**Background**

Families with small cars run out of boot space for coolers, firewood and luggage. They want an open cargo basket that rides behind the car on its 2 inch hitch receiver. It carries cargo, never people. Large retailers will sell about 20,000 a year, packed flat.

**Goals**

- Carry 500 lb (227 kg), spread evenly. Bad roads can triple the load; nothing may bend permanently.
- Clear space inside of at least 1.1 m across the car by 0.35 m, with sides at least 90 mm high.
- No floor opening wider than 120 mm, so that split logs stay in.
- Goes on and off the car without tools.
- The buyer assembles it at home with ordinary hand tools.

**Constraints**

- Receiver: square opening of 50.8 mm at its smallest, up to 70 mm wide outside. Its cross hole takes the standard 5/8 inch (15.9 mm) pin, 60 mm inside the mouth.
- At most 1.5 m across the car, and at most 700 mm behind the receiver's mouth.
- The basket stays at least 80 mm behind the mouth, clear of the bumper.
- At most 16 kg, so that one person can fit it.
- No piece in the carton longer than 800 mm.
- Lives outdoors in rain and road salt, and must not hold water.
- Factory cost of at most 50 dollars.
- The maker is a light metal fabricator. It buys its sections in inch sizes only, and its welders can't reliably join walls under 1 mm.

The designer's answer:

**What the load does**

The brief asks for 500 lb (227 kg), which is 2,225 N. The car's own hitch limit still applies, with the carrier's weight counted. Two cantilevers matter:

- Rearward: the cargo's centre lies 354 mm behind the receiver's mouth. 2,225 N × 0.354 m, plus 45 N m of own weight, gives about 830 N m.
- Sideways: each half of the cargo, 1,112 N, acts about 0.31 m outside the beam. With own weight that is about 360 N m.

Bad roads triple both.

**Splitting a basket that must fit an 800 mm carton**

1. **Two halves, left and right of one beam.** Even the smallest basket allowed is 1.1 m across, so a one-piece frame can't go in the carton. Front and rear halves would be just as long. A split at the middle gives halves 647 mm long and a 700 mm beam. Both halves are the same weldment, turned half a turn, so one fixture serves both. This helps the cost.

2. **Ties across the top.** If the halves hung from the beam by their floor alone, five tubes would carry the sideways moment. With halves this long that is 360 N m over 5 × 0.525 cm³, or 137 MPa. Tripled, it is 411 MPa, above the steel's 355 MPa. So each half is a deep frame with rails 107 mm apart between centres, and two channels join the top rails. Each tie pulls at most 360 N m / 0.107 m / 2 = 1.7 kN at the rating.

**The beam and the receiver**

3. **Square tube, 50.8 mm with a 3 mm wall, S355.** At the mouth the section modulus is about 7.85 cm³, so the stress is 106 MPa, or 318 MPa tripled. With a 2 mm wall the tripled load would reach about 460 MPa.

4. **A ground shank.** Stock tube with 80 µm of powder on each face measures 50.96 mm and won't enter a 50.8 mm receiver. Grinding 0.2 mm off the underside and left side, over the first 120 mm, gives 50.76 mm coated. It is an extra operation, but the maker has no 50 mm tube.

5. **Pin and spring clip.** The receiver fixes the pin at 15.9 mm. Stopping 241 kg at 1 g puts only 2.4 kN / (2 × 198 mm²) = 6 MPa in it, so mild steel will do. A bent handle stops one end and a bought 4 mm R-clip the other. Neither needs a tool.

**Floor and sides within 16 kg**

6. **Bars for the floor.** A 1 mm sheet over the floor of both halves weighs 4.4 kg and still needs a bar under each. Even with the other four bars left out, the carrier would weigh about 16.5 kg, and the sheet would hold water. Three bars in each half leave openings of 101 and 97 mm; in this width two would leave 139 mm.

7. **One small tube throughout.** Rails, floor bars and end posts are all 19.05 mm square tube with a 1.4 mm wall, S355. The wall is thick enough for these welders, and one stock size helps the cost. A floor bar with a sixth of the cargo sees 371 N × 0.622 m / 8 = 29 N m, or 55 MPa.

8. **Uprights.** The upper rail's ends turn down onto the lower rail. A post at the outer end and two lipped plates, 1.9 mm thick, complete the frame.

**Joints in hollow sections**

9. **Mounting bars on the beam's sides.** Each half ends in a 25.4 × 6.35 mm flat bar, its top level with the beam's. Four M10 × 80 bolts clamp both bars. At 20 N m each bolt pulls about 20 / (0.2 × 0.010) = 10 kN. With a friction of 0.15 that holds 6 kN a side, against 3.5 kN under the tripled load. If the joint slips, the shanks bear.

10. **Ties that pull from the start.** The ties' holes are 299 mm apart and the rails' 301 mm, with the M8 bolts at 300 mm. Each bolt therefore touches the inner edge of the rail's hole and the outer edge of the tie's, and no clamping friction is needed. The bolts are only snug, at 5 N m. Sleeves inside the rails and the beam would bear more torque, but would add eight parts and their welds.

**Keeping water out of closed tubes**

11. **Drain holes of 4 mm.** Welding closes the floor bars and the lower rail, so both have holes underneath. The upper rail and post drain through holes in the lower rail's top. The beam is open at both ends.

**Making 20,000 a year**

- Beam: saw, drill both walls in one jig, grind the shank, powder coat, gauge the shank.
- Rails: rotary-draw bends over a mandrel, at radii near four tube depths; holes drilled in a jig.
- Floor bars and posts: sawn square in bundles; the floor bars are then drilled.
- Mounting bars: four holes punched in one stroke, then cropped to length.
- Side plates and ties: stamped in dies, with inside radii near one thickness.
- Halves: MIG welded in a fixture that locates the bar and upper rail by their holes, then powder coated as one.
- Pin: chamfered, bent, cross drilled, zinc plated.
- Bought: R-clip, bolts, nuts and washers.

**Putting it together**

1. In the fixture: mounting bar, lower rail, floor bars, post and side plates, upper rail. Weld and coat.
2. The buyer sets a half against each side of the beam and pushes the M10 bolts through from the left. Plain washers, spring washers and nuts follow, left loose.
3. Lower the ties over the top rails. Lift the outer ends by about 2 mm until the holes line up, then push the M8 bolts in from outside and add washers and lock nuts.
4. Tighten the M10 nuts, then the M8 nuts.
5. Slide the beam into the receiver, put the pin in from the right and push the clip on.

**Check against the brief**

- 500 lb, tripled on bad roads: missed. The beam holds by calculation, with 318 MPa against the steel's 355 MPa. For the mounting bar my estimates disagree. With the ties and the bar's bearing on the beam counted, it reaches about 285 MPa at a hole. A more cautious estimate has it yielding from about 630 N, and the lower rails from about 2,100 N. So before release each side needs a diagonal strut between its rails, sized together with the mounting bar and lower rail until the cautious estimate, too, bears 3 × 2,225 N = 6,675 N, and a proof load on the first carrier must settle it. The model doesn't have this strengthening yet: it has no struts, and its mounting bars and lower rails are still the sizes given above.
- Space inside: met, 1,307 × 417 mm at the narrowest place, between the M8 bolts' ends.
- Sides: met, 104 mm above the beam and 107 mm above the floor bars.
- Floor openings: met, 101 mm at most.
- On and off without tools: met.
- Home assembly: met, with 13 and 16 mm spanners. The instructions warn against overtightening, which would dent the hollow tubes.
- Receiver: fit not shown. Nominal sizes leave only 0.04 mm to spare in the smallest opening, and powder of 100 µm a face would use that up. The ground size must be set from the scatter of grinding and powder before release, and every coated shank must pass through a 50.8 mm square gauge before it is packed. The pin leaves 79 mm between clip and bend for the 70 mm receiver.
- Width across the car: met, 1,345 mm.
- Reach behind the mouth: met, 608 mm over the bolt heads.
- Bumper clearance: met, 100 mm at the bolt heads.
- Mass: 14.0 kg as drawn, which leaves 2.0 kg for the strengthening. Whether that is enough must be checked once the struts, bars and rails are sized.
- Longest piece: met, 700 mm.
- Packed flat: only in part. Each welded half is a tray 129 mm deep, and the retailers have yet to be asked whether two of them stacked will do.
- Water and salt: drainage is provided; rust life is to be tested, as the tubes are bare inside.
- Cost: not costed. Identical halves, one small tube and the absence of sleeves and end caps serve it; the ground shank and the struts work against it. Once the strengthening is sized, the whole carrier must be priced against the 50 dollars.

Dangers I don't accept:

- A person on the basket's end would bend the mounting bar. The instructions forbid it, but someone will climb on all the same, so the strengthened frame must bear that too, proof-loaded on one end alone, where the ties have only the empty half to pull against.
- The thin welded frame has a finite fatigue life on bad roads, still to be tested. A crack could drop the load in traffic, so before release the first carriers must pass a rough-road endurance test, and any joint that cracks must be reinforced.

Weak spots I accept:

- About 3.4 mm of M10 bolt shows past the nut once coated, just under two full threads. A thicker mounting bar would need a longer bolt.
- The two rails have different bend radii, so they need two sets of bending tools.
- There is no depth stop; the pin holes are lined up by eye.

design.py (build123d, millimetres) builds the pieces and their assembly, and ends with product, the parts list, where each made piece names the folder of its shop programs. Its other words: bodies: what moves as one, the first standing still; joins: how the copies of a body hold; joints: a tree, each at 0 in the pose drawn; after: joints that move first; holds_by: the pair that keeps a setting, or hand, or load; flexible: thin and springy; stops: copies that meet at the end of a range; order: each copy with the way it comes from, and how far; show: about six seconds of the product at work; stands: false if it is held, hung or bolted down; mounted: what a wall, door or bench holds; comes_out: pulls right out; bends: pressed aside as the other moves; carries: the load of its use; yearly: how many are made in a year; spec: the ratings, loads, sizes and flows of such a product.

FILE: design.py
"""Hitch-mounted cargo carrier: two welded basket halves bolted to a square beam."""
import math

from build123d import *

BASKET_L, BASKET_W, BASKET_H = 1345, 492, 126
RATED_N = 2225  # 500 lb of cargo, spread evenly; never people

# Main beam
BEAM = 50.8
# The shank enters a 2 inch (50.8) Class III or IV receiver with its coat on: its underside and left side are ground
SHANK, SHANK_L = 50.6, 120
BEAM_WALL, BEAM_R, BEAM_L = 3, 5, 700
PIN_SETBACK = 40  # from the beam's tip
PIN_HOLE = 16.67  # 21/32 inch, the standard hole for a 5/8 inch hitch pin

# Basket half
TUBE = 19.05
TUBE_WALL = 1.4
TUBE_R = 1.5  # stock tube has round corners
LOWER_BEND_R, UPPER_BEND_R = 80, 75  # on the centre line
FOOT_X = 14.5  # from the mounting bar to the middle of the upper rail's foot
FLOOR_BARS, FLOOR_PITCH = 3, 120
BAR_T, BAR_H = 6.35, 25.4
M10_COUNT, M10_PITCH = 4, 133  # symmetric, so that one half fits either side
DRAIN_D = 4  # holes in the undersides vent and drain the tubes
FLOOR_DRAIN_X, RAIL_DRAIN_X = 25, 250  # from a floor bar's ends; from the lower rail's, where it hardly bends

# Side plate and stiffener
SHEET, SHEET_R = 1.9, 1.6  # thickness, inside bend radius
PLATE_W, PLATE_LIP, PLATE_X = 50, 10, 517
STIFFENER_L, M8_SPAN = 335, 300
STIFFENER_PLAY = 0.8  # room for four layers of powder and the scatter of tube and die

# Hitch pin and clip
PIN_D = 15.875  # 5/8 inch, the standard pin of a 2 inch receiver
PIN_SHANK, PIN_HANDLE, PIN_BEND, PIN_BEND_R = 90, 38, 65, 24
PIN_CHAMFER = 1  # leads the pin into its holes
PIN_TIP_X, PIN_ROLL = -47, 20
PIN_HOME = -21  # how much further the pin slides in until its bend meets the beam
CLIP_SETBACK, CLIP_HOLE = 9, 4.5  # cross hole for a 4 mm R-clip
CLIP_WIRE, CLIP_L, CLIP_EYE_R, CLIP_LIP = 4, 85, 12, 8  # a hitch clip, with a larger eye than DIN 11024
CLIP_PRESS = 0.25  # how far the seated clip stays sprung open

# Fasteners: thread, across flats, height, length; bore, outside, thickness
M10_BOLT, M8_BOLT = (10, 16, 6.4, 80), (8, 13, 5.3, 40)
M10_NUT, M8_NUT = (10, 16, 8.4), (8, 13, 6.8)
M8_COLLAR = (12.2, 10.4, 2.4)  # holds the nylon ring: foot, top, height
M10_WASHER, M8_WASHER, SPRING_WASHER = (10.5, 20, 2), (8.4, 16, 1.6), (10.2, 18.1, 2.2)
M10_HOLE, M8_HOLE = 11, 9  # ISO 273 clearance holes

# Places that follow
BEAM_REAR = BASKET_W / 2
BEAM_TIP = BEAM_REAR - BEAM_L
PIN_Y = BEAM_TIP + PIN_SETBACK
ROOT_X = BEAM / 2 + BAR_T  # the mounting bar's outer face
REACH = BASKET_L / 2 - ROOT_X - TUBE / 2  # from there to the middle of the outer end
RAIL_Y = (BASKET_W - TUBE) / 2
FLOOR_Z = BEAM - BAR_H / 2  # the bar's top is level with the beam's
RISE = BASKET_H - TUBE  # between the rails' centre lines
POST_H = RISE - TUBE
UPPER_Z = RISE - TUBE / 2  # the upper rail's centre line over its feet
FLOOR_BAR_L = REACH - TUBE / 2
# The stiffeners are ties. Their holes lie inward of the bolts and the rails' outward, so the bolts bear with no slack
M8_PLAY = (M8_HOLE - M8_BOLT[0]) / 2
RAIL_HOLE_X, STIFFENER_SPAN = M8_SPAN / 2 + M8_PLAY - ROOT_X, M8_SPAN - 2 * M8_PLAY
STIFFENER_W, STIFFENER_H = TUBE + STIFFENER_PLAY + 2 * SHEET, TUBE + SHEET
STIFFENER_HOLE_Z = SHEET + TUBE / 2
M10_Y = [(i - (M10_COUNT - 1) / 2) * M10_PITCH for i in range(M10_COUNT)]
FLOOR_Y = [(i - (FLOOR_BARS - 1) / 2) * FLOOR_PITCH for i in range(FLOOR_BARS)]
CLIP_PLAY = (CLIP_HOLE - CLIP_WIRE) / 2  # the straight leg lies against the side of the cross hole
FLOOR_DRAINS = [(FLOOR_DRAIN_X, 0), (FLOOR_BAR_L - FLOOR_DRAIN_X, 0)]
RAIL_DRAINS = [(RAIL_DRAIN_X, -RAIL_Y), (REACH, 0), (RAIL_DRAIN_X, RAIL_Y)]
RAIL_VENTS = [(FOOT_X, -RAIL_Y), (REACH, 0), (FOOT_X, RAIL_Y)]  # the upper rail and the post drain into the lower rail
ON_BASE = (Align.CENTER, Align.CENTER, Align.MIN)


def tube_section(size=TUBE, wall=TUBE_WALL, r=TUBE_R):
    with BuildSketch() as section:
        RectangleRounded(size, size, r)
        RectangleRounded(size - 2 * wall, size - 2 * wall, r - wall, mode=Mode.SUBTRACT)
    return section.sketch


def channel_section(width, height):
    """Bent sheet: the web's outside lies on the x axis, the flanges rise from it."""
    with BuildSketch() as section:
        with Locations((0, height)):
            RectangleRounded(width, 2 * height, SHEET_R + SHEET)
            RectangleRounded(width - 2 * SHEET, 2 * (height - SHEET), SHEET_R, mode=Mode.SUBTRACT)
        Rectangle(width, height, align=(Align.CENTER, Align.MIN), mode=Mode.INTERSECT)
    return section.sketch


def make_main_beam():
    with BuildPart() as beam:
        with BuildSketch(Plane.XZ.offset(-BEAM_REAR)):
            add(tube_section(BEAM, BEAM_WALL, BEAM_R))
        extrude(amount=BEAM_L)
        with BuildSketch(Plane.XZ.offset(-BEAM_TIP)):
            Rectangle(BEAM, BEAM)
            with Locations((BEAM / 2, BEAM / 2)):
                Rectangle(SHANK, SHANK, align=Align.MAX, mode=Mode.SUBTRACT)
        extrude(amount=-SHANK_L, mode=Mode.SUBTRACT)
        with BuildSketch(Plane.YZ):
            with Locations((PIN_Y, 0)):
                Circle(PIN_HOLE / 2)
            with Locations([(y, FLOOR_Z - BEAM / 2) for y in M10_Y]):
                Circle(M10_HOLE / 2)
        extrude(amount=BEAM, both=True, mode=Mode.SUBTRACT)
    return beam.part


def make_mounting_bar():
    with BuildPart() as bar:
        with BuildSketch(Plane.YZ):
            Rectangle(BASKET_W, BAR_H)
            with Locations([(y, 0) for y in M10_Y]):
                Circle(M10_HOLE / 2, mode=Mode.SUBTRACT)
        extrude(amount=-BAR_T)
    return bar.part


def make_lower_rail():
    with BuildPart() as rail:
        with BuildLine() as path:
            FilletPolyline((0, -RAIL_Y), (REACH, -RAIL_Y), (REACH, RAIL_Y), (0, RAIL_Y), radius=LOWER_BEND_R)
        with BuildSketch(Plane.YZ):
            with Locations((-RAIL_Y, 0)):
                add(tube_section())
        sweep(path=path.line)
        for holes, way in ((RAIL_DRAINS, -1), (RAIL_VENTS, 1)):
            with BuildSketch():
                with Locations(holes):
                    Circle(DRAIN_D / 2)
            extrude(amount=way * TUBE, mode=Mode.SUBTRACT)
    return rail.part


def make_upper_rail():
    """Stands on its two feet, at z = 0."""
    with BuildPart() as rail:
        with BuildLine() as path:
            front = [(FOOT_X, -RAIL_Y, 0), (FOOT_X, -RAIL_Y, UPPER_Z), (REACH, -RAIL_Y, UPPER_Z)]
            FilletPolyline(*front, *[(x, -y, z) for x, y, z in reversed(front)], radius=UPPER_BEND_R)
        with BuildSketch():
            with Locations((FOOT_X, -RAIL_Y)):
                add(tube_section())
        sweep(path=path.line)
        with BuildSketch(Plane.XZ):
            with Locations((RAIL_HOLE_X, UPPER_Z)):
                Circle(M8_HOLE / 2)
        extrude(amount=BASKET_W, both=True, mode=Mode.SUBTRACT)
    return rail.part


def make_floor_bar():
    with BuildPart() as bar:
        with BuildSketch(Plane.YZ):
            add(tube_section())
        extrude(amount=FLOOR_BAR_L)
        with BuildSketch():
            with Locations(FLOOR_DRAINS):
                Circle(DRAIN_D / 2)
        extrude(amount=-TUBE, mode=Mode.SUBTRACT)
    return bar.part


def make_end_post():
    with BuildPart() as post:
        with BuildSketch():
            add(tube_section())
        extrude(amount=POST_H)
    return post.part


def make_side_plate():
    """Lies on its face; the lips are welded to the rails."""
    with BuildPart() as plate:
        with BuildSketch(Plane.YZ):
            add(channel_section(POST_H, PLATE_LIP))  # the top lip is like the bottom one
        extrude(amount=PLATE_W / 2, both=True)
    return plate.part


def make_stiffener():
    """Lies on its web."""
    with BuildPart() as stiffener:
        with BuildSketch(Plane.YZ):
            add(channel_section(STIFFENER_W, STIFFENER_H))
        extrude(amount=STIFFENER_L / 2, both=True)
        with BuildSketch(Plane.XZ):
            with Locations((0, STIFFENER_HOLE_Z)), GridLocations(STIFFENER_SPAN, 0, 2, 1):
                Circle(M8_HOLE / 2)
        extrude(amount=STIFFENER_W, both=True, mode=Mode.SUBTRACT)
    return stiffener.part


def make_hitch_pin():
    """The tip is at the origin, the shank along x, and the handle rises."""
    with BuildPart() as pin:
        with BuildLine(Plane.XZ) as path:
            Line((0, 0), (PIN_SHANK, 0))
            bend = CenterArc((PIN_SHANK, PIN_BEND_R), PIN_BEND_R, -90, PIN_BEND)
            PolarLine(bend @ 1, PIN_HANDLE, PIN_BEND)
        with BuildSketch(Plane.YZ):
            Circle(PIN_D / 2)
        sweep(path=path.line)
        chamfer(pin.faces().filter_by(GeomType.PLANE).edges(), PIN_CHAMFER)
        with Locations(Location((CLIP_SETBACK, 0, 0), (90, 0, 0))):
            Hole(CLIP_HOLE / 2)
    return pin.part


def make_r_clip():
    """As fitted: the pin runs along z, the straight leg along x through its cross hole."""
    grip = (PIN_D + CLIP_WIRE) / 2 - CLIP_PLAY - CLIP_PRESS  # the wavy leg presses on the pin
    eye, bend, y = CLIP_EYE_R, 2 * CLIP_WIRE, 3.2 * CLIP_WIRE
    x = math.sqrt((grip + bend) ** 2 - y ** 2)  # the bends on either side of the pin have their centres at (-x, y) and (x, y)
    back = -x - math.sqrt((bend + eye) ** 2 - (y - eye) ** 2)
    f, g = eye / (eye + bend), grip / (grip + bend)
    tip = CLIP_L + back - eye - CLIP_WIRE / 2
    with BuildPart() as clip:
        with BuildLine() as wire:
            Line((tip, 0), (back, 0))
            a = TangentArc((back, 0), (back + f * (-x - back), eye + f * (y - eye)), tangent=(-1, 0))
            b = TangentArc(a @ 1, (-g * x, g * y), tangent=a % 1)
            c = TangentArc(b @ 1, (g * x, g * y), tangent=b % 1)
            d = TangentArc(c @ 1, (x + 0.77 * bend, y - 0.64 * bend), tangent=c % 1)
            PolarLine(d @ 1, CLIP_LIP, direction=d % 1)  # the lip rides up the pin
        with BuildSketch(Plane.YZ.offset(tip)):
            Circle(CLIP_WIRE / 2)
        sweep(path=wire.line)
        chamfer(clip.faces().filter_by(Plane.YZ).sort_by(Axis.X)[-1].edges(), 0.2 * CLIP_WIRE)
    return clip.part


def hexagon(flats, height):
    with BuildPart() as prism:
        Cylinder(flats / math.sqrt(3), height, align=ON_BASE)
        chamfer(prism.edges().filter_by(GeomType.CIRCLE), 0.075 * flats)
        with BuildSketch():
            RegularPolygon(flats / 2, 6, major_radius=False)
        extrude(amount=height, mode=Mode.INTERSECT)
    return prism.part


def make_bolt(d, flats, height, length):
    with BuildPart() as bolt:
        add(hexagon(flats, height))
        with BuildSketch():
            Circle(d / 2)
        extrude(amount=-length)
        chamfer(bolt.edges().sort_by(Axis.Z)[0], 0.6)
    return bolt.part


def make_nut(d, flats, height):
    with BuildPart() as nut:
        add(hexagon(flats, height))
        Hole(d / 2)
    return nut.part


def make_lock_nut():
    d, flats, height = M8_NUT
    foot, top, collar = M8_COLLAR
    with BuildPart() as nut:
        add(hexagon(flats, height))
        with Locations((0, 0, height)):
            Cone(foot / 2, top / 2, collar, align=ON_BASE)
        Hole(d / 2)
    return nut.part


def make_washer(bore, outside, thickness):
    with BuildPart() as washer:
        Cylinder(outside / 2, thickness, align=ON_BASE)
        Hole(bore / 2)
    return washer.part


def make_spring_washer():
    """Pressed flat by its nut; 4.4 high when free."""
    bore, outside, thickness = SPRING_WASHER
    with BuildPart() as washer:
        add(make_washer(bore, outside, thickness))
        with Locations(Location((outside / 2, 0, thickness / 2), (30, 0, 0))):
            Box(outside / 2, 0.5, 4 * thickness, mode=Mode.SUBTRACT)
    return washer.part


# Places of the copies. The left half is the right one turned half a turn.
HALVES = [Rot(0, 0, turn) * Pos(ROOT_X, 0, FLOOR_Z) for turn in (0, 180)]
PLATES = [Pos(PLATE_X - ROOT_X, side * BASKET_W / 2, RISE / 2) * Rot(side * 90, 0, 0) for side in (-1, 1)]
STIFFENERS = [Pos(0, side * RAIL_Y, FLOOR_Z + RISE + TUBE / 2 + SHEET) * Rot(180, 0, 0) for side in (-1, 1)]
# Bolt axes, from the middle of the joint toward the nut
M10_AXES = [Pos(0, y, FLOOR_Z) * Rot(0, 90, 90) for y in M10_Y]
M8_AXES = [Pos(x, side * RAIL_Y, FLOOR_Z + RISE) * Rot(side * 90, 0, 0) for side in (-1, 1) for x in (-M8_SPAN / 2, M8_SPAN / 2)]
PIN_PLACE = Pos(PIN_TIP_X, PIN_Y, BEAM / 2) * Rot(PIN_ROLL, 0, 0)
CLIP_PLACE = PIN_PLACE * Plane((CLIP_SETBACK, 0, CLIP_PLAY), x_dir=(0, -1, 0), z_dir=(-1, 0, 0)).location
CLIP_PULL = [0, math.cos(math.radians(PIN_ROLL)), math.sin(math.radians(PIN_ROLL))]

if __name__ == "__main__":
    mounting_bar, lower_rail, upper_rail = make_mounting_bar(), make_lower_rail(), make_upper_rail()
    floor_bar, end_post, side_plate, stiffener = make_floor_bar(), make_end_post(), make_side_plate(), make_stiffener()
    m10_bolt, m10_washer, m10_nut = make_bolt(*M10_BOLT), make_washer(*M10_WASHER), make_nut(*M10_NUT)
    m8_bolt, m8_washer = make_bolt(*M8_BOLT), make_washer(*M8_WASHER)
    spring_washer, lock_nut = make_spring_washer(), make_lock_nut()
    assembly = Compound(children=[
        Pos(0, 0, BEAM / 2) * make_main_beam(),  # Main beam-1
        *[half * mounting_bar for half in HALVES],  # Mounting bar
        *[half * lower_rail for half in HALVES],  # Lower rail
        *[half * Pos(0, y, 0) * floor_bar for half in HALVES for y in FLOOR_Y],  # Floor bar
        *[half * Pos(REACH, 0, TUBE / 2) * end_post for half in HALVES],  # End post
        *[half * place * side_plate for half in HALVES for place in PLATES],  # Side plate
        *[half * Pos(0, 0, TUBE / 2) * upper_rail for half in HALVES],  # Upper rail
        *[place * stiffener for place in STIFFENERS],  # Stiffener
        *[axis * Pos(0, 0, -ROOT_X) * Rot(180, 0, 0) * m10_bolt for axis in M10_AXES],  # Beam bolt
        *[axis * Pos(0, 0, ROOT_X) * m10_washer for axis in M10_AXES],  # Beam washer
        *[axis * Pos(0, 0, ROOT_X + M10_WASHER[2]) * spring_washer for axis in M10_AXES],  # Spring washer
        *[axis * Pos(0, 0, ROOT_X + M10_WASHER[2] + SPRING_WASHER[2]) * m10_nut for axis in M10_AXES],  # Beam nut
        *[axis * Pos(0, 0, -STIFFENER_W / 2) * Rot(180, 0, 0) * m8_bolt for axis in M8_AXES],  # Rail bolt
        *[axis * Pos(0, 0, STIFFENER_W / 2) * m8_washer for axis in M8_AXES],  # Rail washer
        *[axis * Pos(0, 0, STIFFENER_W / 2 + M8_WASHER[2]) * lock_nut for axis in M8_AXES],  # Lock nut
        PIN_PLACE * make_hitch_pin(),  # Hitch pin-1
        CLIP_PLACE * make_r_clip(),  # R-clip-1
    ])


def copies(piece, *numbers):
    return [f"{piece}-{n}" for n in numbers]


def members(n):
    """Half n: mounting bar, lower rail, upper rail, floor bars, and what stands between the rails."""
    floor = copies("Floor bar", *range(FLOOR_BARS * (n - 1) + 1, FLOOR_BARS * n + 1))
    uprights = [f"End post-{n}", *copies("Side plate", 2 * n - 1, 2 * n)]
    return f"Mounting bar-{n}", f"Lower rail-{n}", f"Upper rail-{n}", floor, uprights


def welds(n):
    # MIG welds all round each tube, in a fixture that pins the bar and the upper rail by their holes; beads are not drawn
    bar, lower, upper, floor, uprights = members(n)
    pairs = [(lower, bar), (upper, lower)]
    pairs += [(piece, end) for piece in floor for end in (bar, lower)]
    pairs += [(piece, rail) for piece in uprights for rail in (lower, upper)]
    return [[*pair, "weld"] for pair in pairs]


def welding_order(n):
    bar, lower, upper, floor, uprights = members(n)
    return [{"put": [bar]}, *[{"put": step, "from": [0, 0, 1], "travel": 40} for step in ([lower], floor, uprights, [upper])]]


def made(folder, material="structural steel S355", finish="black paint"):
    # The paint is a powder coat
    return {"folder": folder, "material": material, "finish": finish}


product = {
    "name": "Hitch-mounted cargo carrier basket",
    "yearly": 20000,
    "pieces": {
        "Main beam": made("main_beam"),
        "Mounting bar": made("mounting_bar"),
        "Lower rail": made("lower_rail"),
        "Upper rail": made("upper_rail"),
        "Floor bar": made("floor_bar"),
        "End post": made("end_post"),
        "Side plate": made("side_plate", "mild steel S235"),
        "Stiffener": made("stiffener", "mild steel S235"),
        "Hitch pin": made("hitch_pin", "mild steel S235", "zinc steel"),
        "R-clip": {"bought": "R-clip 4 x 85, for a 5/8 inch hitch pin, zinc-plated", "material": "spring steel",
                   "finish": "zinc steel", "grams": 20, "flexible": True},
        "Beam bolt": {"bought": "ISO4017 M10x80"},  # class 8.8, tightened to 20 N m, which the hollow beam bears
        "Beam washer": {"bought": "ISO7089 M10"},
        "Spring washer": {"bought": "spring lock washer M10, DIN 127 B, 10.2 x 18.1 x 2.2", "material": "zinc steel",
                          "finish": "zinc steel", "grams": 2.6},
        "Beam nut": {"bought": "ISO4032 M10"},
        "Rail bolt": {"bought": "ISO4017 M8x40"},  # class 8.8, works in shear; only snug, 5 N m, so that the rail isn't dented
        "Rail washer": {"bought": "ISO7089 M8"},
        "Lock nut": {"bought": "nylon-insert lock nut M8, ISO 7040, class 8, zinc-plated", "material": "zinc steel", "finish": "zinc steel",
                     "grams": 6, "threads": [{"male": False, "d": M8_NUT[0], "pitch": 1.25, "from": [0, 0, 0], "to": [0, 0, M8_NUT[2]]}]},
    },
    "bodies": {"carrier": ["Main beam-1"], "pin": ["Hitch pin-1"], "clip": ["R-clip-1"]},
    "joins": welds(1) + welds(2),
    "joints": [
        {"name": "clip", "type": "slide", "on": "carrier", "moves": "clip", "at": list(CLIP_PLACE.position), "axis": CLIP_PULL,
         "range": [0, 60], "comes_out": True, "holds_by": ["R-clip-1", "Hitch pin-1"]},
        # The pin also turns and floats endwise with its clip on; let go, its handle swings down and hangs
        {"name": "pin", "type": "turn-slide", "on": "carrier", "moves": "pin", "at": [0, PIN_Y, BEAM / 2], "axis": [1, 0, 0],
         "range": [PIN_HOME, 90], "comes_out": True, "after": {"clip": 60}, "holds_by": "hand"},
    ],
    "stops": [{"joint": "pin.slide", "at": PIN_HOME, "between": ["Hitch pin-1", "Main beam-1"]}],
    "bends": [["R-clip-1", "Hitch pin-1"]],
    "order": [
        {"group": "right half", "steps": welding_order(1)},
        {"group": "left half", "steps": welding_order(2)},
        # Both halves are coated here. The beam's nuts stay loose, so that the halves can be lifted to let the rail bolts in
        {"put": ["Main beam-1"]},
        {"put": ["@right half"], "from": [1, 0, 0], "travel": 40},
        {"put": ["@left half"], "from": [-1, 0, 0], "travel": 40},
        {"put": copies("Beam bolt", 1, 2, 3, 4), "from": [-1, 0, 0], "travel": 90},
        *[{"put": copies(piece, 1, 2, 3, 4), "from": [1, 0, 0], "travel": 30} for piece in ("Beam washer", "Spring washer", "Beam nut")],
        {"put": copies("Stiffener", 1, 2), "from": [0, 0, 1], "travel": 30},
        *[{"put": copies(piece, *pair), "from": [0, side * way, 0], "travel": 50}
          for side, pair in ((-1, (1, 2)), (1, (3, 4))) for piece, way in (("Rail bolt", 1), ("Rail washer", -1), ("Lock nut", -1))],
        {"put": ["Hitch pin-1"], "from": [1, 0, 0], "travel": 90},
        {"put": ["R-clip-1"], "from": CLIP_PULL, "travel": 60},
    ],
    "show": [{"move": {"clip": 60}, "seconds": 1.5}, {"move": {"pin.slide": 90}, "seconds": 1.5},
             {"move": {"pin.slide": 0}, "seconds": 1.5}, {"move": {"clip": 0}, "seconds": 1.5}],
    "stands": False,
    "mounted": ["Main beam-1"],  # only its first 100 mm or so lie in the vehicle's receiver, held by the pin
    # The beam and the lower rails also take some of the cargo
    "carries": [{"on": copies("Floor bar", *range(1, 2 * FLOOR_BARS + 1)), "newtons": RATED_N}],
    "spec": {"size": [BASKET_L, None, None], "grams": 14000},
}
